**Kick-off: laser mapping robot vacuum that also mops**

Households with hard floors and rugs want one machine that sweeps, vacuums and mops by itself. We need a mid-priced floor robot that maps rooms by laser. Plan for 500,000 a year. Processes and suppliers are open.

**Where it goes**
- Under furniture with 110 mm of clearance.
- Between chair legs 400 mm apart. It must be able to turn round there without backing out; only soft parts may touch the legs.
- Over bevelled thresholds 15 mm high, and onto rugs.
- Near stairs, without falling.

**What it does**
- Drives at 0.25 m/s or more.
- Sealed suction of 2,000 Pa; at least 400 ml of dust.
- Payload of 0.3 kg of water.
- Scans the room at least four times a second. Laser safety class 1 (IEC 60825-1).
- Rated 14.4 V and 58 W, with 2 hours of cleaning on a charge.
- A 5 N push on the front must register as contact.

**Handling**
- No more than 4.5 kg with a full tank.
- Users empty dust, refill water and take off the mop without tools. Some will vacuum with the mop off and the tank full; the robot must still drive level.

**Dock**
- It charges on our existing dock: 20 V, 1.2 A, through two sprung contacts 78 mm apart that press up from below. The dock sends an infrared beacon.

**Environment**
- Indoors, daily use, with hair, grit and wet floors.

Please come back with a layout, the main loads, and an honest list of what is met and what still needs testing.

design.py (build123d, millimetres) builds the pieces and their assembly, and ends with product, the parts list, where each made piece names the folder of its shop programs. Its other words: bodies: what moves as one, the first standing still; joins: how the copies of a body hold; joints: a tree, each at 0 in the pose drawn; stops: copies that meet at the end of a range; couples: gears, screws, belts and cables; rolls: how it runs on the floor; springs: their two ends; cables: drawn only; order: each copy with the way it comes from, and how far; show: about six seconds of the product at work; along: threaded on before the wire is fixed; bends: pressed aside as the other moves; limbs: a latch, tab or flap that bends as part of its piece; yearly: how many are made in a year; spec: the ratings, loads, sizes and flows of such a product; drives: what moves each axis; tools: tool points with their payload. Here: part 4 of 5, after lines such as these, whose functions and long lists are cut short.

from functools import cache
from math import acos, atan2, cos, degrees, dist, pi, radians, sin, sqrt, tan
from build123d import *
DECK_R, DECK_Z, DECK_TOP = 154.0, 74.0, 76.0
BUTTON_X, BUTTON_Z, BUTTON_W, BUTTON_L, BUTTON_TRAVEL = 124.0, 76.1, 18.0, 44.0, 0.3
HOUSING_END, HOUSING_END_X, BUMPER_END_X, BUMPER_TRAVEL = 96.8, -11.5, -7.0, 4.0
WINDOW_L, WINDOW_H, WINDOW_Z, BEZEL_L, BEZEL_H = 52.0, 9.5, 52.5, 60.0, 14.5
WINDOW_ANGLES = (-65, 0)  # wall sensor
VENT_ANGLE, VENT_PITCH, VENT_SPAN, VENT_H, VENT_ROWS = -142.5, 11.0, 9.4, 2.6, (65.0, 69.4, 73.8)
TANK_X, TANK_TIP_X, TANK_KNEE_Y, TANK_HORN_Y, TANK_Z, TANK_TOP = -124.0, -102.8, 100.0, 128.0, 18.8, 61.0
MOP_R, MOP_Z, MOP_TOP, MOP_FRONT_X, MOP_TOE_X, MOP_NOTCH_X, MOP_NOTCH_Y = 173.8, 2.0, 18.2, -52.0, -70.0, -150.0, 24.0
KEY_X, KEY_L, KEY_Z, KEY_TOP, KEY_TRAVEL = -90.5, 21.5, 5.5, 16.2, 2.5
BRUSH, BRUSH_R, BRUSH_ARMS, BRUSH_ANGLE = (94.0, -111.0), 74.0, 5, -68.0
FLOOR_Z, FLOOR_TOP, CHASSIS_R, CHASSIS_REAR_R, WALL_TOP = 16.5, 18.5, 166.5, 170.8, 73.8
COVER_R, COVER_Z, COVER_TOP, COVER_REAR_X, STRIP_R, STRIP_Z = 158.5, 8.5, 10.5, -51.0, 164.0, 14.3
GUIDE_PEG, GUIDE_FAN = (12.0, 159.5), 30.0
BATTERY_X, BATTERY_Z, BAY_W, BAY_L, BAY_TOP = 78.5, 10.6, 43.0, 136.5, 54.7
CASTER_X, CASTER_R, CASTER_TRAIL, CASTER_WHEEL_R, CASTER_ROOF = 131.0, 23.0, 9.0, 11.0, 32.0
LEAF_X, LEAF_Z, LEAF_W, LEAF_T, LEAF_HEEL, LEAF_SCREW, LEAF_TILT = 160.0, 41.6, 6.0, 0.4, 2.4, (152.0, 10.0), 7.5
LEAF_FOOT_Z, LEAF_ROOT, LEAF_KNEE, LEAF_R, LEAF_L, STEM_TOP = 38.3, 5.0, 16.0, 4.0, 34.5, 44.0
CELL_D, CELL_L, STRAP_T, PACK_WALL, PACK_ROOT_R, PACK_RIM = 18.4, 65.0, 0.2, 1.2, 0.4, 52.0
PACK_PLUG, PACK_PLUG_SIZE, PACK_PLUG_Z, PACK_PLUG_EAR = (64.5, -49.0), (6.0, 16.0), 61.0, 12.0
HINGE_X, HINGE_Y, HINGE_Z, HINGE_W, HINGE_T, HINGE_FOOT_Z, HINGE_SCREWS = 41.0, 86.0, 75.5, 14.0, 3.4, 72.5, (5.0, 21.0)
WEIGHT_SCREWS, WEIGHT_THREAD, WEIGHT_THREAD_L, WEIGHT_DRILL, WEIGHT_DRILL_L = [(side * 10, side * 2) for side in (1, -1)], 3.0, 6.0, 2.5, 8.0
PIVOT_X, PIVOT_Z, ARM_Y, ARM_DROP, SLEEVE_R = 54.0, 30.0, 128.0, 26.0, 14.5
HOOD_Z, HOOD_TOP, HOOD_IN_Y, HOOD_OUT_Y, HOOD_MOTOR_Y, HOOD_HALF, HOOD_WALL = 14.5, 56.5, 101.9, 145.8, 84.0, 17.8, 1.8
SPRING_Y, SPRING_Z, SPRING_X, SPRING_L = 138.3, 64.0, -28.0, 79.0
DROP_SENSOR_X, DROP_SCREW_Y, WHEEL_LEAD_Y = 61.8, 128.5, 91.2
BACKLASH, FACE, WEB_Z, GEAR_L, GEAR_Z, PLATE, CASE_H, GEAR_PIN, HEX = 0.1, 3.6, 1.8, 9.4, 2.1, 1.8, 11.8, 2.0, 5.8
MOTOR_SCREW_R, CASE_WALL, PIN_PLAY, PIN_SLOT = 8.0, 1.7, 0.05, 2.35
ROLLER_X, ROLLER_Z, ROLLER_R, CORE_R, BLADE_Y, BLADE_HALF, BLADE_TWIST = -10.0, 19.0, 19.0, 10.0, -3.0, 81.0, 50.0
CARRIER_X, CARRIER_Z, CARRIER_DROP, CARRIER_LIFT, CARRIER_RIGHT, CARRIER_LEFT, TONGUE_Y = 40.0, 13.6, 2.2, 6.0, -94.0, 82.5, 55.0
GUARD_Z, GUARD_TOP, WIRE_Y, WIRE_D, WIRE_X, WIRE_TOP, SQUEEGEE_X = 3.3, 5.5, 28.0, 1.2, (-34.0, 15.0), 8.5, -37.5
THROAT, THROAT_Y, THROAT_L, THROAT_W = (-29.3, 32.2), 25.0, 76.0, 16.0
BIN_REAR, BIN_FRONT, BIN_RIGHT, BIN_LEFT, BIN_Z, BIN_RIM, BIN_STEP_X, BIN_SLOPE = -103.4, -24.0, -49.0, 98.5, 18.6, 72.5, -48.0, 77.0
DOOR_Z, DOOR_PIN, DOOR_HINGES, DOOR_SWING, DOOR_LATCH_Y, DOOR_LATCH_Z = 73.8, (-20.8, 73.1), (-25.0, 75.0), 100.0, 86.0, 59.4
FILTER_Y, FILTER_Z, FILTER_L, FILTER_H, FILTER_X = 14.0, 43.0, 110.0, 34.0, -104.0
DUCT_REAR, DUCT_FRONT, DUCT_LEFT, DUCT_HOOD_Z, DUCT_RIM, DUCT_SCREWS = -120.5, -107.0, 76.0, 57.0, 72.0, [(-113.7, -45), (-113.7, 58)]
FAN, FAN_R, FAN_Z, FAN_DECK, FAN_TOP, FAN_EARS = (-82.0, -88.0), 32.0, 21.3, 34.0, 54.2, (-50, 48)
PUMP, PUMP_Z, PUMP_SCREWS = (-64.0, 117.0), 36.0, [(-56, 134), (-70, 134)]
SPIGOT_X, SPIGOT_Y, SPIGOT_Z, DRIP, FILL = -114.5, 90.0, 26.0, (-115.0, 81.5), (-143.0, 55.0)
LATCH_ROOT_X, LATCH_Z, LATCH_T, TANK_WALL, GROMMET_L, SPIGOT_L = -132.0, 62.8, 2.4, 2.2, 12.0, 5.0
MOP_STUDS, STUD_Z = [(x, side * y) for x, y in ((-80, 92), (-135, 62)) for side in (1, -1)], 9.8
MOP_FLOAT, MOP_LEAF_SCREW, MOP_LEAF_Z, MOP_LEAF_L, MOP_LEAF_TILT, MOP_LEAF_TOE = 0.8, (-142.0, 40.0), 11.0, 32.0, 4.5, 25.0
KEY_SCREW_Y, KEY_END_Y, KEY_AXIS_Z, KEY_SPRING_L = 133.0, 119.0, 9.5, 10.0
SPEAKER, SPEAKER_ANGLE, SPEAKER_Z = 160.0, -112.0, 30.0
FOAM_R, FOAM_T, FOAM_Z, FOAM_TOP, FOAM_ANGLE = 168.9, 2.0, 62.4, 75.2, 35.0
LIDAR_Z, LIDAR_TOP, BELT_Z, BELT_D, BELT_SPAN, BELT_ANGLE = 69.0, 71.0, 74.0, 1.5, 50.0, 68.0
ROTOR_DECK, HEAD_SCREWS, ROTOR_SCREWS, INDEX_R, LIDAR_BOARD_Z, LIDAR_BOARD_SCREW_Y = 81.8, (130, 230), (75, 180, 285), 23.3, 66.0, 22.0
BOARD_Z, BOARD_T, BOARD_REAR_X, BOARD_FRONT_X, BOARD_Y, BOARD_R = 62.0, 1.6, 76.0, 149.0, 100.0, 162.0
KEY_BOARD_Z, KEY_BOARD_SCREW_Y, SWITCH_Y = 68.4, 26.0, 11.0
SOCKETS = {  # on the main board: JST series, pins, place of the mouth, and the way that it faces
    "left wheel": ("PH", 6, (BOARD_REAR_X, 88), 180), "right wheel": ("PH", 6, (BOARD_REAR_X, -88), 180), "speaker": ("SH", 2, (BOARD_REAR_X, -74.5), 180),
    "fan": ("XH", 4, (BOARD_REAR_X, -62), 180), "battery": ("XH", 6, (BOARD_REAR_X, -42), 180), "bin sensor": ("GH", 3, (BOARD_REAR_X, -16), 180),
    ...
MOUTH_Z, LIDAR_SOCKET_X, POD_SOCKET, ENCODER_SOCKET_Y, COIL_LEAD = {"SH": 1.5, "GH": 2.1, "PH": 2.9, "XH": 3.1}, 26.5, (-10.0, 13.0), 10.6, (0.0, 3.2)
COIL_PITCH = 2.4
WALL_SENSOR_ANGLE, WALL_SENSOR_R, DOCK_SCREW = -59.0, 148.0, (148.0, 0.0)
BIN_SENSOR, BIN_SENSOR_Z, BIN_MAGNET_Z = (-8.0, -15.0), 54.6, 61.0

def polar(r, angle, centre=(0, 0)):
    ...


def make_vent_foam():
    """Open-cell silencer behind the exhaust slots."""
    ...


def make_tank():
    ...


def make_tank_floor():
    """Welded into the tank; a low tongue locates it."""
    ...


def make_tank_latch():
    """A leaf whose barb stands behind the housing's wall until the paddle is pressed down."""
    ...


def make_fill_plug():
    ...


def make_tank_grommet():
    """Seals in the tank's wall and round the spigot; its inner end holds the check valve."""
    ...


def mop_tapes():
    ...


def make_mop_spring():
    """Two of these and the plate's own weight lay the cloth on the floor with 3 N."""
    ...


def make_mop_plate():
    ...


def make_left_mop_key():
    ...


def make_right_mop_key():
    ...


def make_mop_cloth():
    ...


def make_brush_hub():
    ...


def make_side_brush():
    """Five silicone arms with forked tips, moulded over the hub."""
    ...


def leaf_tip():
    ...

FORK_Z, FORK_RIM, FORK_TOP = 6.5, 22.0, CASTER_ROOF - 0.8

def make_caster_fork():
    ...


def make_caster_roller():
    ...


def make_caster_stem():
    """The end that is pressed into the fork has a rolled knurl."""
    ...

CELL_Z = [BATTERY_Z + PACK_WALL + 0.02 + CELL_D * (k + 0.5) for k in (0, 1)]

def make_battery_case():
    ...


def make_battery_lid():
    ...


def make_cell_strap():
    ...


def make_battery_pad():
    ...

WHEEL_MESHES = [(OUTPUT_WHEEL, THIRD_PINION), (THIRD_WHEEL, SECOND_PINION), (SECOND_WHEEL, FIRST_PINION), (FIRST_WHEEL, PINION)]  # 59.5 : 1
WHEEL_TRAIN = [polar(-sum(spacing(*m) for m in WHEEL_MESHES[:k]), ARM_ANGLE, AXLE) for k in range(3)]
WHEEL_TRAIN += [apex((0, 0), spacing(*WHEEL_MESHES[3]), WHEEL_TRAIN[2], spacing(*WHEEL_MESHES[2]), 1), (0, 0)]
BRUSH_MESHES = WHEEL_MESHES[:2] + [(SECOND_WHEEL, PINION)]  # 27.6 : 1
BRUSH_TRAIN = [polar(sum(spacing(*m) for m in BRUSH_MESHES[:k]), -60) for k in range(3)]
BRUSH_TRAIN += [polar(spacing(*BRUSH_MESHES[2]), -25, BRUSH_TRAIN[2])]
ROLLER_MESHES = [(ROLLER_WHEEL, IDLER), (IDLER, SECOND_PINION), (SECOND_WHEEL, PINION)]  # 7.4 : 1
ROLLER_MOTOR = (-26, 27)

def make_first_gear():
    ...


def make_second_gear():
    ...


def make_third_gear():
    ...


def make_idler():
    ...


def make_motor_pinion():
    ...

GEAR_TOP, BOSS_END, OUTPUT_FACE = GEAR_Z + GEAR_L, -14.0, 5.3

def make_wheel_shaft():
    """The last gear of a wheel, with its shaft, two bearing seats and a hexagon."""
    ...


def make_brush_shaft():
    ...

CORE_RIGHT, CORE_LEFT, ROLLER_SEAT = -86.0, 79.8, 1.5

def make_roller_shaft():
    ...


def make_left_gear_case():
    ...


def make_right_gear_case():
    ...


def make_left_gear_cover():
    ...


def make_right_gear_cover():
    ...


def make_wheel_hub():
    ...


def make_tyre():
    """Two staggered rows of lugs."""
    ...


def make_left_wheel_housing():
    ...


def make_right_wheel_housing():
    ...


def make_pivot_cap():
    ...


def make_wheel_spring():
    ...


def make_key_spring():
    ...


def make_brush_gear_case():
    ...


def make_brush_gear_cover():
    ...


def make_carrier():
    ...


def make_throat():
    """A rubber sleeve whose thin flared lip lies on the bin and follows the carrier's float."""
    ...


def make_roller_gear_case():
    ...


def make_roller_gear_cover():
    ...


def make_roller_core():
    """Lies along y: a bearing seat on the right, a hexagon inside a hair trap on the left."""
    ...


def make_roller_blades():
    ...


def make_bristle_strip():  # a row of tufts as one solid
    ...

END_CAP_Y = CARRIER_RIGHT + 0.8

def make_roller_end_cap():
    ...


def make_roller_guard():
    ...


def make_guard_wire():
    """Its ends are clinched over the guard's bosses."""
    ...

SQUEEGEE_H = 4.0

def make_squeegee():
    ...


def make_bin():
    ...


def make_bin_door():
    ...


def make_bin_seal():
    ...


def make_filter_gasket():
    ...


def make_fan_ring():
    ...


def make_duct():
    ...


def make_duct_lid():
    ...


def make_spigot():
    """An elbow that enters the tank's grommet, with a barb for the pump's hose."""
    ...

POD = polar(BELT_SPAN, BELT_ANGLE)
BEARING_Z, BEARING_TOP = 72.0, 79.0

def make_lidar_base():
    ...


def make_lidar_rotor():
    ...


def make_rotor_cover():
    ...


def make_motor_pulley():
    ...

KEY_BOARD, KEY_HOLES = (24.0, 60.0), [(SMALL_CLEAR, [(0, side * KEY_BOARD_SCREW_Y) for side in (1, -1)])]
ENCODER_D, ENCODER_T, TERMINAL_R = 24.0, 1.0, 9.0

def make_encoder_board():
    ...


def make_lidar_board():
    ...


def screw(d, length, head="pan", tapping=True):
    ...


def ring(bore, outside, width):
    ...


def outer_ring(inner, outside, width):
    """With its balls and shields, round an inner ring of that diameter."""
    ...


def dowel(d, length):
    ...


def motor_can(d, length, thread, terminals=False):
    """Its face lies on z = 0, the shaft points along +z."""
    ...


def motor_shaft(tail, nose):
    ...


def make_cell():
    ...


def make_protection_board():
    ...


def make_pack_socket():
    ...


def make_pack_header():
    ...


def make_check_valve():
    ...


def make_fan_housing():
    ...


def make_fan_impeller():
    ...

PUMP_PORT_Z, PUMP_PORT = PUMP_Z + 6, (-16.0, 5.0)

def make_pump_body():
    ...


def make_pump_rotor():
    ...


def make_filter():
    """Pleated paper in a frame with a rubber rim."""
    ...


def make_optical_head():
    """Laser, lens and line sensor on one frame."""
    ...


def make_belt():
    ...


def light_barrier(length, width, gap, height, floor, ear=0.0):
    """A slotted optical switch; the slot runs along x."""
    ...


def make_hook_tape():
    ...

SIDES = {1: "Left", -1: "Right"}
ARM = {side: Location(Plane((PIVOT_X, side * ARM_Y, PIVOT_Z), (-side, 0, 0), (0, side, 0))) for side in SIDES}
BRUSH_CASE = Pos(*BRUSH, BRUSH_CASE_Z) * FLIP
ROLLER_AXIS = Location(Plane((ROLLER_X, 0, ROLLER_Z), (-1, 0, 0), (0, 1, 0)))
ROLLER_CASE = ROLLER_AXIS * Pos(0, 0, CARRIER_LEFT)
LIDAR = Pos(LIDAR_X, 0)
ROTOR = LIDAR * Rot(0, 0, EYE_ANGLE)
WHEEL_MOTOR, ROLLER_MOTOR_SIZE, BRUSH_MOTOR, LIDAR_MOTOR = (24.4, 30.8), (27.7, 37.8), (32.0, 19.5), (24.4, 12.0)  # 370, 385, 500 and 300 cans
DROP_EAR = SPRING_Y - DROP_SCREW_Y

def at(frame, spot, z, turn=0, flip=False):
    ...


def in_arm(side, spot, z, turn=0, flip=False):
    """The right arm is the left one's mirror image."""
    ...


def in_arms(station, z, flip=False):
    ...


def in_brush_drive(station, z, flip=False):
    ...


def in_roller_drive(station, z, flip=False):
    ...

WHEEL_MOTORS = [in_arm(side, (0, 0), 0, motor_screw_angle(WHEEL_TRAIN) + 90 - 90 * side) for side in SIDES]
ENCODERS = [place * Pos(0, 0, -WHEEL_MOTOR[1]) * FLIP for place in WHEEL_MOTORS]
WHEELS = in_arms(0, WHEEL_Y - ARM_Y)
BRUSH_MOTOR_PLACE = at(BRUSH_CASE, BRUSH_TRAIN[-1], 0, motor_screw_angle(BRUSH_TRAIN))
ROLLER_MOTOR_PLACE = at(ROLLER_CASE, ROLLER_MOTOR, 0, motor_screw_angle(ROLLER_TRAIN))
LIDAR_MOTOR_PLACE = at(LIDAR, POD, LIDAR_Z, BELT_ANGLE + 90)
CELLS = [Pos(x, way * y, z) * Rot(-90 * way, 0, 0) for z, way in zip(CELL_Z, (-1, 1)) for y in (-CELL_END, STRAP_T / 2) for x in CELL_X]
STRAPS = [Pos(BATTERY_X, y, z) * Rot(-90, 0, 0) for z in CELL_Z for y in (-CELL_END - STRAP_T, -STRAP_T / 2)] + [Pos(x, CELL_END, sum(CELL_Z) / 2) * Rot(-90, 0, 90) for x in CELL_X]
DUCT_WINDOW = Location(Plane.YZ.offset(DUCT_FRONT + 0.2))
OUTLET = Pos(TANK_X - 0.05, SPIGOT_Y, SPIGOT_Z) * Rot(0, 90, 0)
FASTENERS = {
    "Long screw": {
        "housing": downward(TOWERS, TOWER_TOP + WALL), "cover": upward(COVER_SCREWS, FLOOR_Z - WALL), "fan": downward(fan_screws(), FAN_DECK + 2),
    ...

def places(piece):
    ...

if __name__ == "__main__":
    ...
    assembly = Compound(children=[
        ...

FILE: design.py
        Rot(0, 0, VENT_ANGLE - FOAM_ANGLE / 2) * make_vent_foam(),  # Vent foam-1
        Pos() * make_battery_case(),  # Battery case-1
        Pos() * make_battery_lid(),  # Battery lid-1
        *[place * make_cell() for place in CELLS],  # Cell
        *[place * make_cell_strap() for place in STRAPS],  # Cell strap
        Pos(BATTERY_X, -10, CELL_Z[1] + CELL_D / 2) * make_protection_board(),  # Protection board-1
        Pos() * make_pack_socket(),  # Pack socket-1
        Pos() * make_pack_header(),  # Pack header-1
        *[Pos(BATTERY_X + 3, side * 40, PACK_RIM + PACK_WALL) * Rot(0, 0, 90) * make_battery_pad() for side in SIDES],  # Battery pad
        Pos(CASTER_X, 0) * make_caster_fork(),  # Caster fork-1
        Pos(CASTER_X, 0, STEM_TOP + 0.2) * make_caster_stem(),  # Caster stem-1
        Pos(CASTER_X, 0, FORK_TOP) * ring(4.3, 9, 0.8),  # Caster washer-1
        Pos(CASTER_X - CASTER_TRAIL, 0, CASTER_WHEEL_R) * Rot(90, 0, 0) * make_caster_roller(),  # Caster roller-1
        Pos(CASTER_X - CASTER_TRAIL, 12, CASTER_WHEEL_R) * Rot(90, 0, 0) * dowel(3, 24),  # Caster axle-1
        Pos() * make_left_wheel_housing(),  # Left wheel housing-1
        Pos() * make_right_wheel_housing(),  # Right wheel housing-1
        *[Pos(PIVOT_X, 0) * Rot(0, 0, 90 - 90 * side) * make_pivot_cap() for side in SIDES],  # Pivot cap
        ARM[1] * make_left_gear_case(),  # Left gear case-1
        ARM[-1] * make_right_gear_case(),  # Right gear case-1
        ARM[1] * make_left_gear_cover(),  # Left gear cover-1
        ARM[-1] * make_right_gear_cover(),  # Right gear cover-1
        *[place * motor_can(*WHEEL_MOTOR, 2.5, True) for place in WHEEL_MOTORS],  # Wheel motor
        *[place * motor_shaft(WHEEL_MOTOR[1] + 5, 6.5) for place in WHEEL_MOTORS],  # Wheel motor shaft
        *[place * make_encoder_board() for place in ENCODERS],  # Encoder board
        *[place * Pos(0, 0, 2.8) * ring(2.04, 10, 2) for place in ENCODERS],  # Encoder magnet
        *[place * make_motor_pinion() for place in in_arms(4, 2) + [in_brush_drive(3, 2), in_roller_drive(3, 2)]],  # Motor pinion
        *[place * make_first_gear() for place in in_arms(3, GEAR_Z)],  # First gear
        *[place * make_second_gear() for place in in_arms(2, GEAR_TOP, True) + [in_brush_drive(2, GEAR_Z), in_roller_drive(2, GEAR_Z)]],  # Second gear
        *[place * make_third_gear() for place in in_arms(1, GEAR_Z) + [in_brush_drive(1, GEAR_TOP, True)]],  # Third gear
        *[place * make_wheel_shaft() for place in in_arms(0, 0)],  # Wheel shaft
        *[place * ring(8, 10.6, 5) for place in in_arms(0, PLATE - 5) + [in_roller_drive(0, ROLLER_SEAT), ROLLER_AXIS * Pos(0, 0, CORE_RIGHT)]],  # Inner ring 688
        *[place * outer_ring(10.6, 16, 5) for place in in_arms(0, PLATE - 5) + [in_roller_drive(0, ROLLER_SEAT), ROLLER_AXIS * Pos(0, 0, CORE_RIGHT)]],  # Outer ring 688
        *[place * ring(7, 10.2, 5) for place in in_arms(0, BOSS_END)],  # Inner ring 697
        *[place * outer_ring(10.2, 17, 5) for place in in_arms(0, BOSS_END)],  # Outer ring 697
        *[place * make_wheel_hub() for place in WHEELS],  # Wheel hub
        *[place * make_tyre() for place in WHEELS],  # Tyre
        *[Pos(SPRING_X, side * SPRING_Y, SPRING_Z) * Rot(0, 90, 0) * make_wheel_spring() for side in SIDES],  # Wheel spring
        *[Pos(DROP_SENSOR_X, side * SPRING_Y, HOOD_TOP) * Rot(0, 0, 90 - 90 * side) * light_barrier(5, 11.6, 4.6, 8.5, 2, DROP_EAR) for side in SIDES],  # Drop sensor
        BRUSH_CASE * make_brush_gear_case(),  # Brush gear case-1
        BRUSH_CASE * make_brush_gear_cover(),  # Brush gear cover-1
        BRUSH_MOTOR_PLACE * motor_can(*BRUSH_MOTOR, 2.5),  # Brush motor-1
        BRUSH_MOTOR_PLACE * motor_shaft(BRUSH_MOTOR[1], 6.5),  # Brush motor shaft-1
        in_brush_drive(0, 0) * make_brush_shaft(),  # Brush shaft-1
        at(Pos(), BRUSH, 0, BRUSH_ANGLE) * make_brush_hub(),  # Brush hub-1
        at(Pos(), BRUSH, 0, BRUSH_ANGLE) * make_side_brush(),  # Side brush-1
        Pos() * make_carrier(),  # Carrier-1
        Pos(THROAT[0], THROAT_Y, THROAT[1]) * Rot(0, -45, 0) * make_throat(),  # Throat-1
        ROLLER_CASE * make_roller_gear_case(),  # Roller gear case-1
        ROLLER_CASE * make_roller_gear_cover(),  # Roller gear cover-1
        ROLLER_MOTOR_PLACE * motor_can(*ROLLER_MOTOR_SIZE, 2.5),  # Roller motor-1
        ROLLER_MOTOR_PLACE * motor_shaft(ROLLER_MOTOR_SIZE[1], 6.5),  # Roller motor shaft-1
        in_roller_drive(1, GEAR_TOP, True) * make_idler(),  # Idler-1
        in_roller_drive(0, 0) * make_roller_shaft(),  # Roller shaft-1
        Pos(ROLLER_X, 0, ROLLER_Z) * make_roller_core(),  # Roller core-1
        ROLLER_AXIS * Pos(0, 0, BLADE_Y) * make_roller_blades(),  # Roller blades-1
        *[ROLLER_AXIS * Pos(0, 0, BLADE_Y) * Rot(0, 0, 60 + 120 * k) * make_bristle_strip() for k in range(3)],  # Bristle strip
        ROLLER_AXIS * Pos(0, 0, END_CAP_Y) * make_roller_end_cap(),  # Roller end cap-1
        Pos() * make_roller_guard(),  # Roller guard-1
        *[Pos(0, side * WIRE_Y) * make_guard_wire() for side in SIDES],  # Guard wire
        Location(Plane((SQUEEGEE_X - 0.75, BLADE_Y, GUARD_Z + 1.2 - SQUEEGEE_H / 2), (0, 1, 0), (1, 0, 0))) * make_squeegee(),  # Squeegee-1
        Pos() * make_bin(),  # Bin-1
        Pos() * make_bin_door(),  # Bin door-1
        *[Pos(DOOR_PIN[0], y + 7, DOOR_PIN[1]) * Rot(90, 0, 0) * dowel(2, 14) for y in DOOR_HINGES],  # Door pin
        Pos(0, 0, DOOR_Z - 2) * make_bin_seal(),  # Bin seal-1
        Pos() * make_filter(),  # Filter-1
        Pos() * make_duct(),  # Duct-1
        Pos() * make_duct_lid(),  # Duct lid-1
        DUCT_WINDOW * make_filter_gasket(),  # Filter gasket-1
        *[Pos(*FAN, z) * make_fan_ring() for z in (FLOOR_TOP, DUCT_HOOD_Z - 4)],  # Fan ring
        Pos(*FAN) * make_fan_housing(),  # Fan-1
        Pos(*FAN) * make_fan_impeller(),  # Fan impeller-1
        Pos(*PUMP) * make_pump_body(),  # Pump-1
        Pos(*PUMP) * make_pump_rotor(),  # Pump rotor-1
        Pos() * make_spigot(),  # Spigot-1
        Pos() * make_tank(),  # Tank-1
        Pos() * make_tank_floor(),  # Tank floor-1
        Pos() * make_tank_latch(),  # Tank latch-1
        Pos(*FILL, TANK_TOP - 0.1) * make_fill_plug(),  # Fill plug-1
        OUTLET * make_tank_grommet(),  # Tank grommet-1
        OUTLET * Pos(0, 0, -GROMMET_L) * make_check_valve(),  # Check valve-1
        Pos() * make_mop_plate(),  # Mop plate-1
        *[Pos(0, side * MOP_LEAF_SCREW[1]) * make_mop_spring() for side in SIDES],  # Mop spring
        Pos() * make_left_mop_key(),  # Left mop key-1
        Pos() * make_right_mop_key(),  # Right mop key-1
        *[Pos(KEY_X, side * KEY_END_Y, KEY_AXIS_Z) * Rot(90 * side, 0, 0) * make_key_spring() for side in SIDES],  # Key spring
        *[Pos(*tape.center()) * Pos(0, 0, MOP_Z) * make_hook_tape() for tape in mop_tapes().faces()],  # Hook tape
        Pos() * make_mop_cloth(),  # Mop cloth-1
        LIDAR * make_lidar_base(),  # Laser base-1
        LIDAR * Pos(0, 0, LIDAR_BOARD_Z - BOARD_T) * make_lidar_board(),  # Laser board-1
        LIDAR * Pos(-INDEX_R, 0, LIDAR_BOARD_Z) * Rot(0, 0, 90) * light_barrier(2.6, 4.5, 2, 9.6, 6.8),  # Index barrier-1
        LIDAR * Pos(0, 0, BEARING_Z) * ring(25, 28.8, 7),  # Inner ring 6805-1
        LIDAR * Pos(0, 0, BEARING_Z) * outer_ring(28.8, 37, 7),  # Outer ring 6805-1
        LIDAR * Pos(0, 0, LIDAR_TOP) * ring(8, 20.6, 7.6),  # Sending coil-1
        LIDAR * Pos(0, 0, ROTOR_DECK - 2.4) * ring(8, 22, 1),  # Receiving coil-1
        ROTOR * make_lidar_rotor(),  # Laser rotor-1
        ROTOR * make_optical_head(),  # Optical head-1
        ROTOR * make_rotor_cover(),  # Rotor cover-1
        LIDAR_MOTOR_PLACE * motor_can(*LIDAR_MOTOR, 2),  # Laser motor-1
        LIDAR_MOTOR_PLACE * motor_shaft(LIDAR_MOTOR[1], 6.5),  # Laser motor shaft-1
        LIDAR * Pos(*POD) * make_motor_pulley(),  # Motor pulley-1
        LIDAR * make_belt(),  # Belt-1
        *[place * screw(2.9, 9.5) for place in places("Long screw")],  # Long screw
        *[place * screw(2.2, 6.5) for place in places("Small screw")],  # Small screw
        *[place * screw(2.2, 6.5, "flat") for place in places("Countersunk screw")],  # Countersunk screw
        *[place * screw(2.2, 6.5, "flange") for place in places("Flange screw")],  # Flange screw
        *[place * screw(2.5, 4, tapping=False) for place in places("Motor screw")],  # Motor screw
        *[place * screw(2, 4, tapping=False) for place in places("Laser motor screw")],  # Laser motor screw
        *[place * screw(WEIGHT_THREAD, 6, tapping=False) for place in places("Counterweight screw")],  # Counterweight screw
        *[place * dowel(GEAR_PIN, 14) for place in places("Gear pin")],  # Gear pin
    ])


# The product
UP, DOWN, AHEAD, BEHIND = (0, 0, 1), (0, 0, -1), (1, 0, 0), (-1, 0, 0)
LEFT, RIGHT = (0, 1, 0), (0, -1, 0)


def some(piece, *numbers):
    return [f"{piece}-{k}" for k in numbers]


def every(piece, count):
    return some(piece, *range(1, count + 1))


def one(*pieces):
    return [f"{piece}-1" for piece in pieces]


def holding(role):
    """The copies of the screws or pins that hold this."""
    piece, groups = next(item for item in FASTENERS.items() if role in item[1])
    roles = [name for name, group in groups.items() for _ in group]
    return some(piece, *(k + 1 for k, name in enumerate(roles) if name == role))


def put(names, way=None, travel=120):
    return {"put": [names] if isinstance(names, str) else names, **({"from": way, "travel": travel} if way else {})}


def fasten(role):
    place = next(groups[role][0] for groups in FASTENERS.values() if role in groups)
    return put(holding(role), [round(v) for v in place.z_axis.direction])


def group(name, *steps):
    return {"group": name, "steps": list(steps)}


def hinge(name, on, place, axis, **more):
    return {"name": name, "type": "hinge", "on": on, "moves": name, "at": list(place.position), "axis": axis, **more}


def slide(name, on, spot, axis, travel, **more):
    return {"name": name, "type": "slide", "on": on, "moves": name, "at": spot, "axis": axis, "range": [0, travel], **more}


def geared(joints, gears, meshes):
    """Couples from the output back to the motor."""
    return [{"follows": joints[k + 1], "drive": joints[k], "ratio": -wheel[1] / pinion[1], "between": [gears[k + 1], gears[k]]} for k, (wheel, pinion) in enumerate(meshes)]


def made(material, finish, *names, **more):
    return {name: {"folder": name.lower().replace(" ", "_"), "material": material, "finish": finish, **more} for name in names}


def bought(name, what, finish, material, grams, **more):
    return {name: {"bought": what, "finish": finish, "material": material, "grams": grams, **more}}


def motor(name, what, grams, thread, pitch):
    holes = [{"male": False, "d": thread, "pitch": pitch, "from": [side * MOTOR_SCREW_R, 0, 0], "to": [side * MOTOR_SCREW_R, 0, -3]} for side in (1, -1)]
    return {**bought(name, what, "zinc steel", "steel", grams, threads=holes), **bought(f"{name} shaft", what, "steel", "steel", 0.5)}


def cutting(length):
    return [{"male": True, "d": 2.2, "pitch": -1.0, "from": [0, 0, 0], "to": [0, 0, -length]}]


WHITE, BLACK, GREY, ORANGE = "#f4f4f2 plastic", "#1c1c1e plastic", "#a9acae plastic", "#f4511e plastic"
PIECES = {
    **made("ABS", WHITE, "Bottom cover", "Top housing", "Front panel", "Lid", "Duct", "Duct lid"),
    **made("PC-ABS", WHITE, "Chassis", "Turret cap", "Bumper", "Bumper strip"),
    **made("PC", WHITE, "Button"), **made("PC", "#0b0b0d plastic", "Sensor window"), **made("PC", "clear", "Cliff cover", "Mop plate"),
    **made("PC", "clear", "Bin", "Bin door"), **made("PC", "#b4b6b8 plastic", "Tank", "Tank floor"),
    **made("ABS", BLACK, "Left wheel housing", "Right wheel housing", "Left gear case", "Right gear case", "Left gear cover", "Right gear cover", "Wheel hub", "Laser base", "Laser rotor"),
    **made("ABS", GREY, "Carrier", "Roller gear case"), **made("PC-ABS", GREY, "Roller guard"), **made("PA6", BLACK, "Brush gear case", "Brush gear cover"),
    **made("ABS", ORANGE, "Rotor cover", "Roller core", "Left mop key", "Right mop key"), **made("PC-ABS V0", ORANGE, "Battery case", "Battery lid"),
    **made("acetal (POM)", WHITE, "Second gear", "Wheel shaft", "Brush shaft", "Roller shaft", "Spigot"),
    **made("acetal (POM)", BLACK, "Pivot cap", "Caster roller", "Motor pulley"), **made("acetal (POM)", ORANGE, "Tank latch"), **made("acetal (POM)", GREY, "Roller end cap"),
    **made("PA6", "#e9e2cc plastic", "First gear", "Third gear", "Idler"), **made("PA6", GREY, "Caster fork", "Roller gear cover"), **made("PA6-GF30", WHITE, "Brush hub", "Lid hinge", "Hinge cap"),
    **made("TPU", "black rubber", "Tyre"), **made("silicone", "#e6e6e4 rubber", "Side brush", "Tank grommet"), **made("silicone", "#8d9092 rubber", "Fill plug"),
    **made("rubber EPDM", "#f4511e rubber", "Roller blades"), **made("rubber EPDM", "#8d9092 rubber", "Throat", "Squeegee"),
    **made("foam", "black foam", "Bin seal", "Filter gasket", "Fan ring", "Battery pad", "Vent foam"), **made("fabric", "#c9cacb fabric", "Mop cloth"),
    **made("brass C360", "brass", "Motor pinion"), **made("brass C260", "nickel", "Charging pad"), **made("steel DC01", "nickel", "Cell strap"),
    **made("cold-heading steel C10C", "zinc steel", "Caster stem"), **made("stainless steel 304", "stainless steel", "Wheel spring", "Key spring"),
    **made("stainless steel 304", "stainless steel", "Guard wire", set=True), **made("mild steel S235", "zinc steel", "Counterweight"),
    **made("stainless spring steel 301", "stainless steel", "Left bumper spring", "Right bumper spring", "Mop spring", flexible=True),
    **made("FR4", "green", "Main board", "Key board", "Encoder board", "Laser board"),
    **motor("Wheel motor", "DC motor 370, 14.4 V 4 W, 5500 rpm, knurled shaft", 56, 2.5, 0.45), **motor("Roller motor", "DC motor 385, 14.4 V 12 W, 10000 rpm, knurled shaft", 78, 2.5, 0.45),
    **motor("Brush motor", "DC motor 500, 14.4 V 1.5 W, 8300 rpm, knurled shaft", 45, 2.5, 0.45), **motor("Laser motor", "DC motor 300, 5 V 0.3 W, 3500 rpm, knurled shaft", 22, 2, 0.4),
    **bought("Fan", "blower fan with brushless motor 14.4 V 35 W, 2000 Pa", BLACK, "PBT", 135), **bought("Fan impeller", "blower fan with brushless motor 14.4 V 35 W, 2000 Pa", WHITE, "PBT", 35),
    **bought("Pump", "peristaltic pump with gear motor 5 V 1 W", BLACK, "POM", 36), **bought("Pump rotor", "peristaltic pump with gear motor 5 V 1 W", WHITE, "POM", 4),
    **bought("Key switch", "tactile switch 6 x 6 x 5", BLACK, "PA", 0.2), **bought("Key plunger", "tactile switch 6 x 6 x 5", BLACK, "PA", 0.1),
    **bought("Protection board", "4S lithium protection board 8 A with thermistor", "green", "FR4", 9), **bought("Speaker", "boxed speaker 8 ohm 1 W", "#d8d8d8 plastic", "ABS", 14),
    **bought("Cliff sensor", "infrared reflex sensor module with ear, 3.3 V", BLACK, "ABS", 1.5), **bought("Wall sensor", "infrared distance sensor module 3.3 V", BLACK, "ABS", 3),

    **bought("Dock receiver", "infrared beacon receiver module 3.3 V", BLACK, "PC", 4), **bought("Drop sensor", "slotted optical sensor 4.6 mm with ear, 3.3 V", BLACK, "PBT", 1),
    **bought("Bumper barrier", "slotted optical sensor 8 mm, 3.3 V", BLACK, "PBT", 1), **bought("Index barrier", "slotted optical sensor 2 mm, 5 V", BLACK, "PBT", 0.2),
    **bought("Optical head", "laser triangulation sensor head 785 nm class 1, 5 V 0.5 W", BLACK, "zinc", 32), **bought("Encoder magnet", "eight-pole ring magnet 10 x 2", "dark grey", "ferrite", 0.8),
    **bought("Sending coil", "wireless power sending coil 20 mm, 10 uH", "copper", "copper", 9), **bought("Receiving coil", "wireless power receiving coil 22 mm", "copper", "copper", 2),
    **bought("Belt", "round rubber belt 62 x 1.5", "#f4511e rubber", "rubber", 0.5), **bought("Filter", "washable pleated filter E11, 110 x 34 x 9", "#f0f0ea paper", "PP", 18),
    **bought("Bristle strip", "nylon bristle strip 162 x 7", "#151515 plastic", "nylon", 4), **bought("Hook tape", "self-adhesive hook and loop tape 23 x 63", WHITE, "fabric", 0.6),
    **bought("Countersunk screw", "countersunk tapping screw 2.2 x 6.5", "zinc steel", "steel", 0.2, threads=cutting(6.5)),
    **bought("Flange screw", "flange head tapping screw 2.2 x 6.5", "zinc steel", "steel", 0.5, threads=cutting(6.5)),
    **{f"{ring} ring {size}": {"bought": f"BEARING {size}"} for size in (688, 697, 6805) for ring in ("Inner", "Outer")},
    **{name: {"bought": what} for name, what in (
        ("Long screw", "TAPPING 2.9x9.5"), ("Small screw", "TAPPING 2.2x6.5"), ("Motor screw", "ISO7045 M2.5x4"), ("Laser motor screw", "ISO7045 M2x4"),
        ("Counterweight screw", "ISO7045 M3x6"), ("Caster washer", "NYLON M4"), ("Bin magnet", "MAGNET 6x3"))},
    # The knurls of these pins, of the motors' shafts and of the caster's stem stand 0.1 proud; they are drawn plain
    **bought("Door pin", "knurled hinge pin 2 x 14 for plastics", "stainless steel", "stainless steel", 0.35), **bought("Gear pin", "ground pin 2 x 14, one end knurled for plastics", "steel", "steel", 0.35),
    **bought("Caster axle", "ground pin 3 x 24, one end knurled for plastics", "stainless steel", "stainless steel", 1.3),
    **bought("Hinge pin", "knurled hinge pin 2 x 20 for plastics", "stainless steel", "stainless steel", 0.5),
    **bought("Check valve", "sprung cartridge check valve 4 x 6 with strainer, opens at 0.05 bar", WHITE, "PP", 0.1),
    **bought("Pack socket", "battery blade socket, 5 ways at 2.5, 7 A", BLACK, "PA", 1), **bought("Pack header", "battery blade header with ears, 5 ways at 2.5, 7 A", BLACK, "PA", 1.4),
    **bought("Cell", "lithium-ion cell in a steel can, 18 x 65, 3.6 V 2600 mAh", "#3f8f6b plastic", "steel", 46), **bought("Bin sensor", "Hall sensor module 3.3 V", BLACK, "PBT", 0.6),
    **bought("Mapping module", "quad-core processor module with memory and 2.4 GHz radio, 5 V 2 W", "zinc steel", "FR4", 6), **bought("Heat sink", "heat sink 28 x 28 x 7 with thermal tape", "black anodised", "aluminium", 9),
}
# Plastics are welded by ultrasound, and the cells' straps by spot welder. Each pressed ball bearing also lies against a shoulder
BODIES, JOINTS, JOINS, COUPLES, STOPS, SPRINGS, DRIVES, BENCH = {"frame": ["Chassis-1"]}, [], [], [], [], [], [], []

# Wheel modules
for k, (side, name) in enumerate(SIDES.items(), 1):
    low, out, inward = name.lower(), (0, side, 0), (0, -side, 0)
    housing, case, cover = one(f"{name} wheel housing", f"{name} gear case", f"{name} gear cover")
    gears = [f"{piece}-{k}" for piece in ("Wheel shaft", "Third gear", "Second gear", "First gear", "Motor pinion")]
    joints = [f"{low} {part}" for part in ("wheel", "third gear", "second gear", "first gear", "motor")]
    can, shaft, board, magnet, hub, tyre, spring = (f"{piece}-{k}" for piece in ("Wheel motor", "Wheel motor shaft", "Encoder board", "Encoder magnet", "Wheel hub", "Tyre", "Wheel spring"))
    inner, outer = ([f"{ring} ring {size}-{k}" for size in (688, 697)] for ring in ("Inner", "Outer"))
    pins = holding(f"{name} gear pins")
    BODIES[f"{low} arm"] = [case, cover, can, board, *outer, *pins, *holding(f"{name} gear cover"), *holding(f"{name} motor")]
    BODIES.update({joint: [gear] for joint, gear in zip(joints, gears)})
    BODIES[joints[0]] += [hub, tyre, *inner, *holding(f"{name} wheel")]
    BODIES[joints[4]] += [shaft, magnet]
    JOINTS += [hinge(f"{low} arm", "frame", in_arm(side, (0, 0), -14), RIGHT, range=[0, ARM_DROP], lifted=True)]
    JOINTS += [hinge(joint, f"{low} arm", in_arm(side, spot, 0), LEFT) for joint, spot in zip(joints, WHEEL_TRAIN)]
    JOINS += [[pin, case, "press"] for pin in pins + outer] + [[gears[4], shaft, "press"], [magnet, shaft, "glue"], [board, can, "solder"], [tyre, hub, "overmould"]]
    COUPLES += geared(joints, gears, WHEEL_MESHES)
    STOPS += [{"joint": f"{low} arm", "at": angle, "between": [case, housing]} for angle in (0, ARM_DROP)]
    SPRINGS += [{"copy": spring, "from": ["frame", (SPRING_X, side * SPRING_Y, SPRING_Z)], "to": [f"{low} arm", (SPRING_X + SPRING_L, side * SPRING_Y, SPRING_Z)]}]
    DRIVES += [{"joint": joints[0], "by": [can, shaft], "rated": 0.22, "peak": 0.6, "speed": 490, "brake": False}]
    BENCH += [
        group(f"{low} wheel", put(hub), {"put": [tyre], "in_place": "poured"}),  # injected round the hub in its mould
        group(f"{low} motor", put([can, shaft]), put(board, inward, 20), put(magnet, inward, 20)),
        group(f"{low} arm", put(case), put([inner[0], outer[0]], out, 30), put([inner[1], outer[1]], inward, 30), put(pins, out, 30), put(f"@{low} motor", inward, 50), fasten(f"{name} motor"),
              put(gears[4], out, 30), put([gears[3], gears[1]], out, 30), put(gears[2], out, 30), put(gears[0], out, 50), put(cover, out, 20), fasten(f"{name} gear cover"),
              put(f"@{low} wheel", inward, 50), fasten(f"{name} wheel")),
        group(f"{low} module", put(housing), put(f"Drop sensor-{k}", UP, 20), fasten(f"{name} drop sensor"),
              {**put(f"@{low} arm", DOWN, 80), "turn": {"at": (PIVOT_X, 0, PIVOT_Z), "axis": RIGHT, "angle": ARM_DROP}},
              put(f"Pivot cap-{k}", DOWN, 30), fasten(f"{name} pivot cap"), put(spring, UP, 20))]

# Side brush
gears, joints = ["Brush shaft-1", "Third gear-3", "Second gear-3", "Motor pinion-3"], ["side brush", "brush third gear", "brush second gear", "brush motor"]
BODIES.update({joint: [gear] for joint, gear in zip(joints, gears)})
BODIES["side brush"] += one("Brush hub", "Side brush") + holding("side brush")
BODIES["brush motor"] += one("Brush motor shaft")
JOINTS += [hinge(joint, "frame", in_brush_drive(k, 6), UP) for k, joint in enumerate(joints)]
JOINS += [[pin, "Brush gear case-1", "press"] for pin in holding("brush gear pins")] + [[gears[3], "Brush motor shaft-1", "press"], [*one("Side brush", "Brush hub"), "overmould"]]
COUPLES += geared(joints, gears, BRUSH_MESHES)
DRIVES += [{"joint": "side brush", "by": one("Brush motor", "Brush motor shaft"), "rated": 0.025, "peak": 0.07, "speed": 1800, "brake": False}]
BENCH += [
    group("side drive", put("Brush gear case-1"), put(holding("brush gear pins"), DOWN, 30), put(one("Brush motor", "Brush motor shaft"), UP, 30), fasten("brush motor"), put(gears[3], DOWN, 30),
          put([gears[2], gears[0]], DOWN, 40), put(gears[1], DOWN, 30), put("Brush gear cover-1", DOWN, 30), fasten("brush gear cover")),
    group("side brush", put("Brush hub-1"), {"put": ["Side brush-1"], "in_place": "poured"})]  # pressed round the hub in its mould

# Roller module
gears, joints = ["Roller shaft-1", "Idler-1", "Second gear-4", "Motor pinion-4"], ["roller", "roller idler", "roller second gear", "roller motor"]
BODIES["carrier"] = [*one("Carrier", "Throat", "Roller gear case", "Roller gear cover", "Roller motor", "Roller end cap", "Roller guard", "Squeegee"), *every("Guard wire", 2),
                     "Outer ring 688-3", "Inner ring 688-4", *holding("roller gear pins"), *holding("roller gear cover"), *holding("roller motor")]
BODIES.update({joint: [gear] for joint, gear in zip(joints, gears)})
BODIES["roller"] += [*one("Roller core", "Roller blades"), *every("Bristle strip", 3), "Inner ring 688-3", "Outer ring 688-4"]
BODIES["roller motor"] += one("Roller motor shaft")
JOINTS += [hinge("carrier", "frame", Pos(CARRIER_X, 0, CARRIER_Z), LEFT, range=[-CARRIER_DROP, CARRIER_LIFT], lifted=True, holds_by="load")]  # its weight lays the roller on the floor
JOINTS += [hinge(joint, "carrier", in_roller_drive(k, 6), LEFT) for k, joint in enumerate(joints)]
JOINS += [[pin, "Roller gear case-1", "press"] for pin in holding("roller gear pins") + ["Outer ring 688-3"]] + [[wire, "Roller guard-1", "stake"] for wire in every("Guard wire", 2)]
JOINS += [[strip, "Roller blades-1", "glue"] for strip in every("Bristle strip", 3)] + [
    [gears[3], "Roller motor shaft-1", "press"], [*one("Roller gear case", "Carrier"), "weld"], [*one("Throat", "Carrier"), "glue"], [*one("Roller guard", "Carrier"), "snap"],
    [*one("Squeegee", "Roller guard"), "glue"], [*one("Roller blades", "Roller core"), "glue"], ["Outer ring 688-4", "Roller core-1", "press"], ["Inner ring 688-4", "Roller end cap-1", "press"]]
COUPLES += geared(joints, gears, ROLLER_MESHES)
STOPS += [{"joint": "carrier", "at": -CARRIER_DROP, "between": one("Carrier", "Bottom cover")}, {"joint": "carrier", "at": CARRIER_LIFT, "between": one("Carrier", "Chassis")}]
DRIVES += [{"joint": "roller", "by": one("Roller motor", "Roller motor shaft"), "rated": 0.05, "peak": 0.13, "speed": 8100, "brake": False}]
BENCH += [
    group("roller module", put("Carrier-1"), put("Roller gear case-1", LEFT, 20), put("Throat-1", (-1, 0, 1), 30), put(["Inner ring 688-3", "Outer ring 688-3"], LEFT, 30), put(holding("roller gear pins"), LEFT, 30),
          {"put": one("Roller motor", "Roller motor shaft"), "path": [(0, -10, 0), (0, 0, 50)]}, fasten("roller motor"), put(gears[3], LEFT, 30), put([gears[2], gears[0]], LEFT, 40), put(gears[1], LEFT, 30),
          put("Roller gear cover-1", LEFT, 20), fasten("roller gear cover")),
    group("roller", put("Roller core-1"), put("Roller blades-1", LEFT, 180), *(put(strip, (-cos(radians(85 + 120 * k)), 0, sin(radians(85 + 120 * k))), 30) for k, strip in enumerate(every("Bristle strip", 3))),
          put(["Inner ring 688-4", "Outer ring 688-4"], RIGHT, 20), put("Roller end cap-1", RIGHT, 20)),
    group("guard", put("Roller guard-1"), put(every("Guard wire", 2) + ["Squeegee-1"], DOWN, 20))]

# Laser unit
BODIES["laser"] = [*one("Laser rotor", "Optical head", "Rotor cover", "Outer ring 6805", "Receiving coil"), *holding("optical head"), *holding("rotor cover")]
BODIES["laser motor"] = one("Motor pulley", "Laser motor shaft")
JOINTS += [hinge("laser", "frame", LIDAR * Pos(0, 0, BEARING_Z), UP), hinge("laser motor", "frame", LIDAR_MOTOR_PLACE, UP)]
JOINS += [[*one("Inner ring 6805", "Laser base"), "glue"], [*one("Outer ring 6805", "Laser rotor"), "glue"], [*one("Sending coil", "Laser base"), "glue"], [*one("Receiving coil", "Laser rotor"), "glue"],
          [*one("Motor pulley", "Laser motor shaft"), "press"], [*one("Index barrier", "Laser board"), "solder"]]
COUPLES += [{"follows": "laser motor", "drive": "laser", "between": one("Motor pulley", "Laser rotor"), "belt": "Belt-1"}]
DRIVES += [{"joint": "laser", "by": one("Laser motor", "Laser motor shaft"), "rated": 0.004, "peak": 0.012, "speed": 1800, "brake": False}]
BENCH += [
    group("laser board", put("Laser board-1"), put("Index barrier-1", UP, 20)),
    group("laser rotor", put("Laser rotor-1"), put("Receiving coil-1", DOWN, 20), put("Optical head-1", UP, 20), fasten("optical head"), put("Rotor cover-1", UP, 30), fasten("rotor cover")),
    group("laser unit", put("Laser base-1"), put("@laser board", DOWN, 30), fasten("laser board"), put(one("Laser motor", "Laser motor shaft"), DOWN, 30), fasten("laser motor"), put("Motor pulley-1", UP, 20),
          put("Sending coil-1", UP, 20), put(one("Inner ring 6805", "Outer ring 6805"), UP, 20), put("@laser rotor", UP, 30),
          {"put": ["Belt-1"], "in_place": "wound"})]  # a closed ring, stretched over the rotor by 9 %

# Fan, pump, caster
BODIES.update({"fan": one("Fan impeller"), "pump": one("Pump rotor"), "caster": one("Caster fork", "Caster stem", "Caster axle", "Caster washer"), "caster roller": one("Caster roller")})
JOINTS += [hinge("fan", "frame", Pos(*FAN, FAN_DECK), UP), hinge("pump", "frame", Pos(*PUMP, PUMP_Z + 12), UP), hinge("caster", "frame", Pos(CASTER_X, 0, CASTER_ROOF), UP),
           hinge("caster roller", "caster", Pos(CASTER_X - CASTER_TRAIL, 0, CASTER_WHEEL_R), LEFT)]
JOINS += [[*one("Caster stem", "Caster fork"), "press"], [*one("Caster axle", "Caster fork"), "press"], [*one("Duct lid", "Duct"), "weld"], [*one("Filter gasket", "Duct"), "glue"],
          ["Fan ring-1", "Chassis-1", "glue"], ["Fan ring-2", "Duct-1", "glue"]]
DRIVES += [{"joint": "fan", "by": one("Fan", "Fan impeller"), "rated": 0.016, "peak": 0.022, "speed": 90000, "brake": False},
           {"joint": "pump", "by": one("Pump", "Pump rotor"), "rated": 0.02, "peak": 0.05, "speed": 360, "brake": False}]
BENCH += [group("caster", put("Caster fork-1"), put("Caster roller-1", DOWN, 30), put("Caster axle-1", LEFT, 40), put("Caster washer-1", UP, 10)),
          group("duct", put("Duct-1"), put("Duct lid-1", UP, 10), put("Filter gasket-1", AHEAD, 70), put("Fan ring-2", DOWN, 50))]

# Bumper, lid, button, sensors, battery
BODIES.update({"bumper": [*one("Bumper", "Bumper strip"), *every("Sensor window", 2), *holding("strip")], "button": ["Button-1", *every("Key plunger", 2)],
               "lid": ["Lid-1", *every("Lid hinge", 2), *every("Hinge pin", 2), *holding("hinges")]})
JOINTS += [slide("bumper", "frame", (GUIDE_PEG[0], 0, STRIP_Z + 1), BEHIND, BUMPER_TRAVEL), slide("button", "frame", (BUTTON_X, 0, DECK_TOP), DOWN, BUTTON_TRAVEL, holds_by=["Key plunger-1", "Key switch-1"]),
           hinge("lid", "frame", Pos(HINGE_X, 0, HINGE_Z), LEFT, range=[0, 90], holds_by="hand")]
JOINS += [[window, "Bumper-1", "glue"] for window in every("Sensor window", 2)] + [[f"Hinge pin-{k}", f"Lid hinge-{k}", "press"] for k in (1, 2)] + [[*one("Front panel", "Top housing"), "snap"]]
JOINS += [[switch, "Key board-1", "solder"] for switch in every("Key switch", 2)] + [[barrier, "Main board-1", "solder"] for barrier in every("Bumper barrier", 2)]
JOINS += [[*one("Mapping module", "Main board"), "solder"], [*one("Heat sink", "Mapping module"), "glue"], [*one("Vent foam", "Top housing"), "glue"]]
JOINS += [[f"Cell strap-{strap}", f"Cell-{cell}", "weld"] for strap, cells in enumerate(((3, 4), (1, 2, 3, 4), (5, 6), (5, 6, 7, 8), (1, 7), (2, 8)), 1) for cell in cells]  # four in series, two in parallel
JOINS += [[*one("Battery lid", "Battery case"), "weld"], ["Protection board-1", "Cell-5", "glue"], [*one("Pack socket", "Battery lid"), "glue"], *([foam, "Battery lid-1", "glue"] for foam in every("Battery pad", 2))]
STOPS += [{"joint": "bumper", "at": end, "between": one("Bumper strip", "Chassis")} for end in (0, BUMPER_TRAVEL)]
STOPS += [{"joint": "button", "at": end, "between": one("Key plunger", "Key switch")} for end in (0, BUTTON_TRAVEL)]
STOPS += [{"joint": "lid", "at": 0, "between": one("Lid", "Top housing")}, {"joint": "lid", "at": 90, "between": one("Lid hinge", "Hinge cap")}]
SPRINGS += [{"copy": f"{name} bumper spring-1", "from": ["frame", (LEAF_X, side * LEAF_SCREW[1], LEAF_Z + LEAF_W / 2)], "to": ["bumper", (leaf_tip()[0], side * leaf_tip()[1], LEAF_Z + LEAF_W / 2)]} for side, name in SIDES.items()]
BENCH += [
    group("bumper", put("Bumper-1"), *(put(f"Sensor window-{k}", (*polar(-1, a), 0), 30) for k, a in enumerate(WINDOW_ANGLES, 1))),
    *(group(f"hinge {k}", put(f"Lid hinge-{k}"), put(f"Hinge pin-{k}", LEFT, 30)) for k in (1, 2)), group("lid", put("Lid-1"), put(["@hinge 1"], DOWN, 20), put(["@hinge 2"], DOWN, 20), fasten("hinges")),
    group("key board", put("Key board-1"), *(put([f"Key switch-{k}", f"Key plunger-{k}"], UP, 10) for k in (1, 2))), group("main board", put("Main board-1"), put(every("Bumper barrier", 2) + ["Mapping module-1"], UP, 10), put("Heat sink-1", UP, 10)),
    group("top housing", put("Top housing-1"), put("Vent foam-1", DOWN, 70), put("@key board", DOWN, 30), fasten("key board"), put("Wall sensor-1", DOWN, 40), fasten("wall sensor")),
    # The straps between the cells' ends are welded while open and then folded; each is drawn as one layer
    group("cells", put("Cell strap-2"), *(put(f"Cell-{k}", DOWN, 30) for k in range(1, 5)), put("Cell strap-1", RIGHT, 10), put("Cell strap-5", LEFT, 10), put("Cell strap-6", LEFT, 10),
          put("Cell-7", UP, 30), put("Cell-8", UP, 30), put("Cell strap-4", RIGHT, 80), put("Cell-5", UP, 30), put("Cell-6", UP, 30), put("Cell strap-3", RIGHT, 10), put("Protection board-1", UP, 10)),
    group("pack lid", put("Battery lid-1"), put("Pack socket-1", DOWN, 20)), group("battery", put("Battery case-1"), put("@cells", UP, 50), put("@pack lid", UP, 10), put(every("Battery pad", 2), UP, 10))]

# Bin, tank and mop, which the user takes out
BODIES.update({"bin": [*one("Bin", "Filter", "Bin magnet"), *every("Door pin", 2)], "bin door": one("Bin door", "Bin seal"),
               "tank": [*one("Tank", "Tank floor", "Tank latch", "Fill plug", "Tank grommet", "Check valve"), *holding("latch")],
               "mop": [*one("Mop plate", "Mop cloth"), *every("Hook tape", 2), *every("Key spring", 2), *holding("mop keys")], **{f"{name.lower()} key": one(f"{name} mop key") for name in SIDES.values()}})
JOINTS += [slide("bin", "frame", ((BIN_REAR + BIN_FRONT) / 2, THROAT_Y, FILTER_Z), UP, 65, comes_out=True, after={"lid": 90}, holds_by="hand"),
           hinge("bin door", "bin", Pos(DOOR_PIN[0], THROAT_Y, DOOR_PIN[1]), LEFT, range=[0, DOOR_SWING], after={"lid": 90, "bin": 65, "door catch": 6}, holds_by="hand"),
           slide("tank", "frame", (TANK_X, 0, TANK_Z), BEHIND, 80, comes_out=True, after={"tank latch": 3.6}),
           slide("mop", "frame", (MOP_STUDS[0][0], 0, STUD_Z), BEHIND, 125, comes_out=True, after={"left key": KEY_TRAVEL, "right key": KEY_TRAVEL}),
           *(slide(f"{name.lower()} key", "mop", (KEY_X, side * KEY_SCREW_Y, KEY_AXIS_Z), (0, -side, 0), KEY_TRAVEL) for side, name in SIDES.items())]
LIMBS = [{"name": "tank latch", "of": "Tank latch-1", "box": [(-180, -20, 50), (LATCH_ROOT_X - 4.5, 20, 75)], "at": (LATCH_ROOT_X - 4.5, 0, LATCH_Z + LATCH_T / 2), "axis": RIGHT, "range": [0, 3.6]},
         {"name": "door catch", "of": "Bin door-1", "box": [(BIN_REAR - 3.5, DOOR_LATCH_Y - 4.5, DOOR_LATCH_Z - 3), (BIN_REAR, DOOR_LATCH_Y + 4.5, DOOR_Z - 0.2)],
          "at": (BIN_REAR - 2.25, DOOR_LATCH_Y, DOOR_Z - 0.2), "axis": LEFT, "range": [0, 6]}]
JOINS += [[*one("Bin seal", "Bin door"), "glue"], [*one("Filter", "Bin"), "press"], [*one("Bin magnet", "Bin"), "glue"], *([pin, "Bin-1", "press"] for pin in every("Door pin", 2)),
          [*one("Tank floor", "Tank"), "weld"], [*one("Fill plug", "Tank"), "press"], [*one("Tank grommet", "Tank"), "press"], [*one("Check valve", "Tank grommet"), "press"],
          *(join for tape in every("Hook tape", 2) for join in ([tape, "Mop plate-1", "glue"], [tape, "Mop cloth-1", "sew"]))]
STOPS += [{"joint": f"{name.lower()} key", "at": end, "between": one(f"{name} mop key", "Mop plate")} for name in SIDES.values() for end in (0, KEY_TRAVEL)]
STOPS += [{"joint": "bin door", "at": 0, "between": one("Bin seal", "Bin")}, {"joint": "bin door", "at": DOOR_SWING, "between": one("Bin door", "Bin")}]
STOPS += [{"joint": "bin", "at": 0, "between": one("Bin", "Chassis")}, {"joint": "tank", "at": 0, "between": one("Tank", "Chassis")}, {"joint": "mop", "at": 0, "between": one("Mop plate", "Chassis")}]
SPRINGS += [{"copy": f"Key spring-{k}", "from": ["mop", (KEY_X, side * (KEY_END_Y - KEY_SPRING_L), KEY_AXIS_Z)], "to": [f"{name.lower()} key", (KEY_X, side * KEY_END_Y, KEY_AXIS_Z)]} for k, (side, name) in enumerate(SIDES.items(), 1)]
BENCH += [
    group("bin door", put("Bin door-1"), put("Bin seal-1", DOWN, 20)),
    group("bin", put("Bin-1"), put("Filter-1", BEHIND, 20), put("Bin magnet-1", AHEAD, 10), put("@bin door", UP, 20), put("Door pin-1", RIGHT, 40), put("Door pin-2", LEFT, 40)),
    group("outlet", put("Tank grommet-1"), put("Check valve-1", BEHIND, 20)),
    group("tank", put("Tank-1"), put("@outlet", AHEAD, 40), put("Tank floor-1", DOWN, 10), put("Fill plug-1", UP, 10), put("Tank latch-1", UP, 15), fasten("latch")),
    group("mop", put("Mop plate-1"), put(one("Left mop key", "Right mop key"), UP, 20), fasten("mop keys"), put(every("Key spring", 2), UP, 20), put(every("Hook tape", 2), DOWN, 10), put("Mop cloth-1", DOWN, 10))]

BENCH += [group(
    "robot", put("Chassis-1"), put("@caster", DOWN), put("Caster stem-1", UP), put(every("Cliff cover", 4), UP), put(every("Cliff sensor", 4), UP), fasten("cliff sensors"),
    put("Counterweight-1", UP), fasten("counterweight"), put("Pack header-1", UP), fasten("pack header"), put(every("Charging pad", 2), DOWN), fasten("charging pads"), fasten("mop studs"),
    put(every("Mop spring", 2), DOWN), fasten("mop springs"), put(one("Left bumper spring", "Right bumper spring"), UP), fasten("bumper springs"), put("Dock receiver-1", UP), fasten("dock receiver"), put("@side drive", UP), fasten("brush drive"),
    put("Fan ring-1", UP), put(one("Fan", "Fan impeller"), UP), fasten("fan"), put("@duct", UP), fasten("duct"), {"put": ["Spigot-1"], "path": [(0, 0, 1.5), (14, 0, 0), (0, 0, 80)]}, fasten("spigot"),
    put(one("Pump", "Pump rotor"), UP), fasten("pump"), put("Speaker-1", UP), fasten("speaker"), put("Bin sensor-1", UP), fasten("bin sensor"),
    put("@roller module", DOWN), put("@left module", DOWN), put("@right module", DOWN), fasten("wheel modules"), put("@main board", UP), fasten("main board"),
    put("@top housing", UP), fasten("housing"), put("@bumper", AHEAD, 200), put("Bumper strip-1", DOWN), fasten("strip"),
    put("@laser unit", UP), fasten("laser unit"), put("Turret cap-1", UP), fasten("turret cap"), put("@bin", UP), put("@lid", UP), put(every("Hinge cap", 2), UP), fasten("hinge caps"), put("Button-1", UP), put("Front panel-1", UP),
    put("@battery", DOWN), put("Bottom cover-1", DOWN), fasten("cover"), put("@side brush", DOWN), fasten("side brush"),
    {"put": ["@roller"], "path": [(0, -5.5, 0), (0, 0, -60)]}, put("@guard", DOWN), put("@tank", BEHIND))]
# It is the mop plate that is pushed under the robot, and its keys give way by their ramps
ORDER = BENCH + [put("@mop"), {**put("@robot", AHEAD, 200), "aside": {f"{name} mop key-1": (0, -side * KEY_TRAVEL, 0) for side, name in SIDES.items()}}]


def cable(d, start, *way, finish="black rubber"):
    """The ends are (body, point, direction). The points between lie on the frame, and the cable passes each parallel to its neighbours."""
    points = [Vector(p) for p in (start[1], *way[:-1], way[-1][1])]
    between = [("frame", p, (after - p).normalized() + (p - before).normalized()) for before, p, after in zip(points, points[1:], points[2:])]
    return {"d": d, "finish": finish, "through": [[body, list(Vector(p)), list(Vector(heading).normalized())] for body, p, heading in (start, *between, way[-1])]}


def pair(d, start, *way):
    """A red and a black lead, side by side."""
    apart = Vector(0, 1, 1).normalized() * d / 2
    moved = lambda p, by: (p[0], Vector(p[1]) + by, p[2]) if isinstance(p[0], str) else Vector(p) + by
    return [cable(d, *(moved(p, apart * side) for p in (start, *way)), finish=f"{colour} rubber") for side, colour in ((1, "red"), (-1, "black"))]


def plug(name):
    series, _, spot, facing = SOCKETS[name]
    return ("frame", (*spot, BOARD_Z + BOARD_T + MOUTH_Z[series]), (*polar(1, facing), 0))


def end(place, spot, heading, body="frame"):
    """A cable's end on a placed piece."""
    tail, head = ((place * Pos(p)).position for p in (Vector(spot), Vector(spot) + Vector(heading)))
    return (body, tail, head - tail)


# Rails: VBAT, 14.4 V and 4 A, from the pack through its protection board and a 6 A fuse; 5 V, 2 A, stepped down from the dock or else from VBAT, a diode each; 3.3 V, 0.3 A, from 5 V.
# The first key or the dock switches the 5 V on, and the controller holds it. The dock's 20 V, 1.2 A come from the two pads through the charger's switch and choke to VBAT.
# Wheel motors: an H bridge each on VBAT, limited to 0.64 A; their cables also carry the Hall encoders. Roller (2 A peak) and side brush, each with a shunt, and pump (5 V): a MOSFET each, with a diode.
# Fan: VBAT, 2.4 A, with speed command and pulses; its driver is built in. Laser unit: 5 V for its motor and coil, index pulses and range data back. Speaker: class D amplifier.
# Cliff, wall, drop, bumper, bin and dock sensors and the two keys: 3.3 V inputs of the controller; a transistor switches the cliff and wall lamps.
# There are no brakes and no stop button: a key, a dropped wheel or a stalled laser stops all drives.
HERE, CELL_TOP, KEY_MOUTH = Pos(), CELL_Z[1] + CELL_D / 2, (BUTTON_X - KEY_BOARD[0] / 2, 0, KEY_BOARD_Z + BOARD_T + MOUTH_Z["SH"])
CABLES = [
    *pair(1.6, plug("battery"), (66, -42, 68.5), (52, -41, 68), (45, -46, 65.5), (51, -51, 63.5), end(Pos(*PACK_PLUG), (-PACK_PLUG_SIZE[0] / 2, 0, PACK_PLUG_Z + 2.8), AHEAD)),
    *pair(1.2, end(Pos(*PACK_PLUG), (PACK_PLUG_SIZE[0] / 2 + 0.7, -3, PACK_RIM - 1.1), AHEAD), (74.5, -50.5, 50), end(HERE, (BATTERY_X, -42, CELL_TOP + 0.6), LEFT)),
    cable(3, plug("fan"), (58, -63, 67), (36, -65, 62), (-20, -70, 57), end(Pos(*FAN), (*polar(FAN_R, 10), 47), (*polar(-1, 10), -0.2))),
    *pair(0.9, plug("speaker"), (62, -73, 60.5), (48, -73, 57.5), (-20, -86, 54), (-46, -98, 51), (-49, -120, 48), end(Rot(0, 0, SPEAKER_ANGLE), (SPEAKER - 5, 6, 46), AHEAD)),
    cable(1.5, plug("bin sensor"), (65, -16, 60), (40, -18, 55), (10, -18, 56), end(Pos(*BIN_SENSOR, BIN_SENSOR_Z), (-3, -3, 7), BEHIND)),
    *pair(1, plug("laser"), (70, -3, 64.5), (63, -9, 60.5), (52, -9, 57), (44, -7, 48), (42, 0, 43), (44, 7, 48), (52, 10, 57.5), (62, 9, 60), (66, 4.5, 61.5), end(LIDAR, (LIDAR_SOCKET_X, 0, LIDAR_BOARD_Z - BOARD_T - MOUTH_Z["GH"]), BEHIND)),
    *pair(0.8, end(LIDAR, (*POD_SOCKET, LIDAR_BOARD_Z - BOARD_T - 4), DOWN), (24, 21, 56.5), end(LIDAR, (*polar(LIDAR_MOTOR[0] / 2, 225, POD), LIDAR_Z - 10), (1, 1, 0))),
    *(cable(0.4, end(LIDAR, (side * COIL_PITCH / 2, COIL_LEAD[1], LIDAR_BOARD_Z), UP), end(LIDAR, (*polar(4, 90 - side * 45), LIDAR_TOP + 3), (*polar(0.4, 90 - side * 45), 1))) for side in SIDES),
    *(cable(0.4, end(ROTOR, (side * 4, 0, ROTOR_DECK - 1.9), (-side, 0, 0), "laser"), end(ROTOR, (side * 2, 0, ROTOR_DECK), UP, "laser")) for side in SIDES),
    *pair(1.4, plug("roller"), (62, 16, 60), (52, 19, 58), (47, 23, 44), (40, 25, 31), (33, 26, 42), (29, 27, 53.5), (20, 32, 55), end(ROLLER_AXIS, (ROLLER_MOTOR[0], ROLLER_MOTOR[1] + TERMINAL_R, CARRIER_LEFT - ROLLER_MOTOR_SIZE[1]), UP, "carrier")),
    *pair(0.9, plug("side brush"), (114.5, -107.5, 58), end(Pos(BRUSH[0] + BRUSH_TRAIN[-1][0], BRUSH[1] - BRUSH_TRAIN[-1][1]), (*polar(BRUSH_MOTOR[0] / 2, -105), 50), (*polar(-1, -105), 0))),
    *pair(0.9, plug("pump"), (97, 113, 63), (70, 119, 60), (44, 127, 58.5), (26, 133, 58.3), (-26, 133, 58.3), (-44, 126, 60), end(Pos(*PUMP), (*polar(8, 30), 64), (*polar(-1, 30), 0))),
    cable(1.5, plug("wall sensor"), (104, -110, 61), (103, -113, 48), (95, -111, 40), (86, -108, 45), (84, -110, 57), (91, -115, 63), (100, -121, 59), end(Rot(0, 0, WALL_SENSOR_ANGLE), (WALL_SENSOR_R + 11, 8, WINDOW_Z), RIGHT)),
    cable(1.5, plug("dock receiver"), end(HERE, (158, 0, WINDOW_Z + 4.5), DOWN)),
    *pair(1, plug("keys"), (103, 5, 67), (103, 20, 68), (101, 44, 69), (94, 50, 69.5), (88, 42, 70), (89, 18, 71), (94, 4, 71.5), end(HERE, KEY_MOUTH, AHEAD)),
    # Hoses, 2.5 x 4: tank to pump, pump to the mop's drip hole
    cable(4, end(HERE, (SPIGOT_X, SPIGOT_Y + 8, SPIGOT_Z), LEFT), (-105, 111, 32), end(Pos(*PUMP), (PUMP_PORT[0], -PUMP_PORT[1], PUMP_PORT_Z), AHEAD), finish="clear silicone"),
    cable(4, end(Pos(*PUMP), (PUMP_PORT[0], PUMP_PORT[1], PUMP_PORT_Z), BEHIND), (-99, 116, 45), (-111, 99, 46), end(HERE, (*DRIP, FLOOR_TOP + 5), DOWN), finish="clear silicone"),
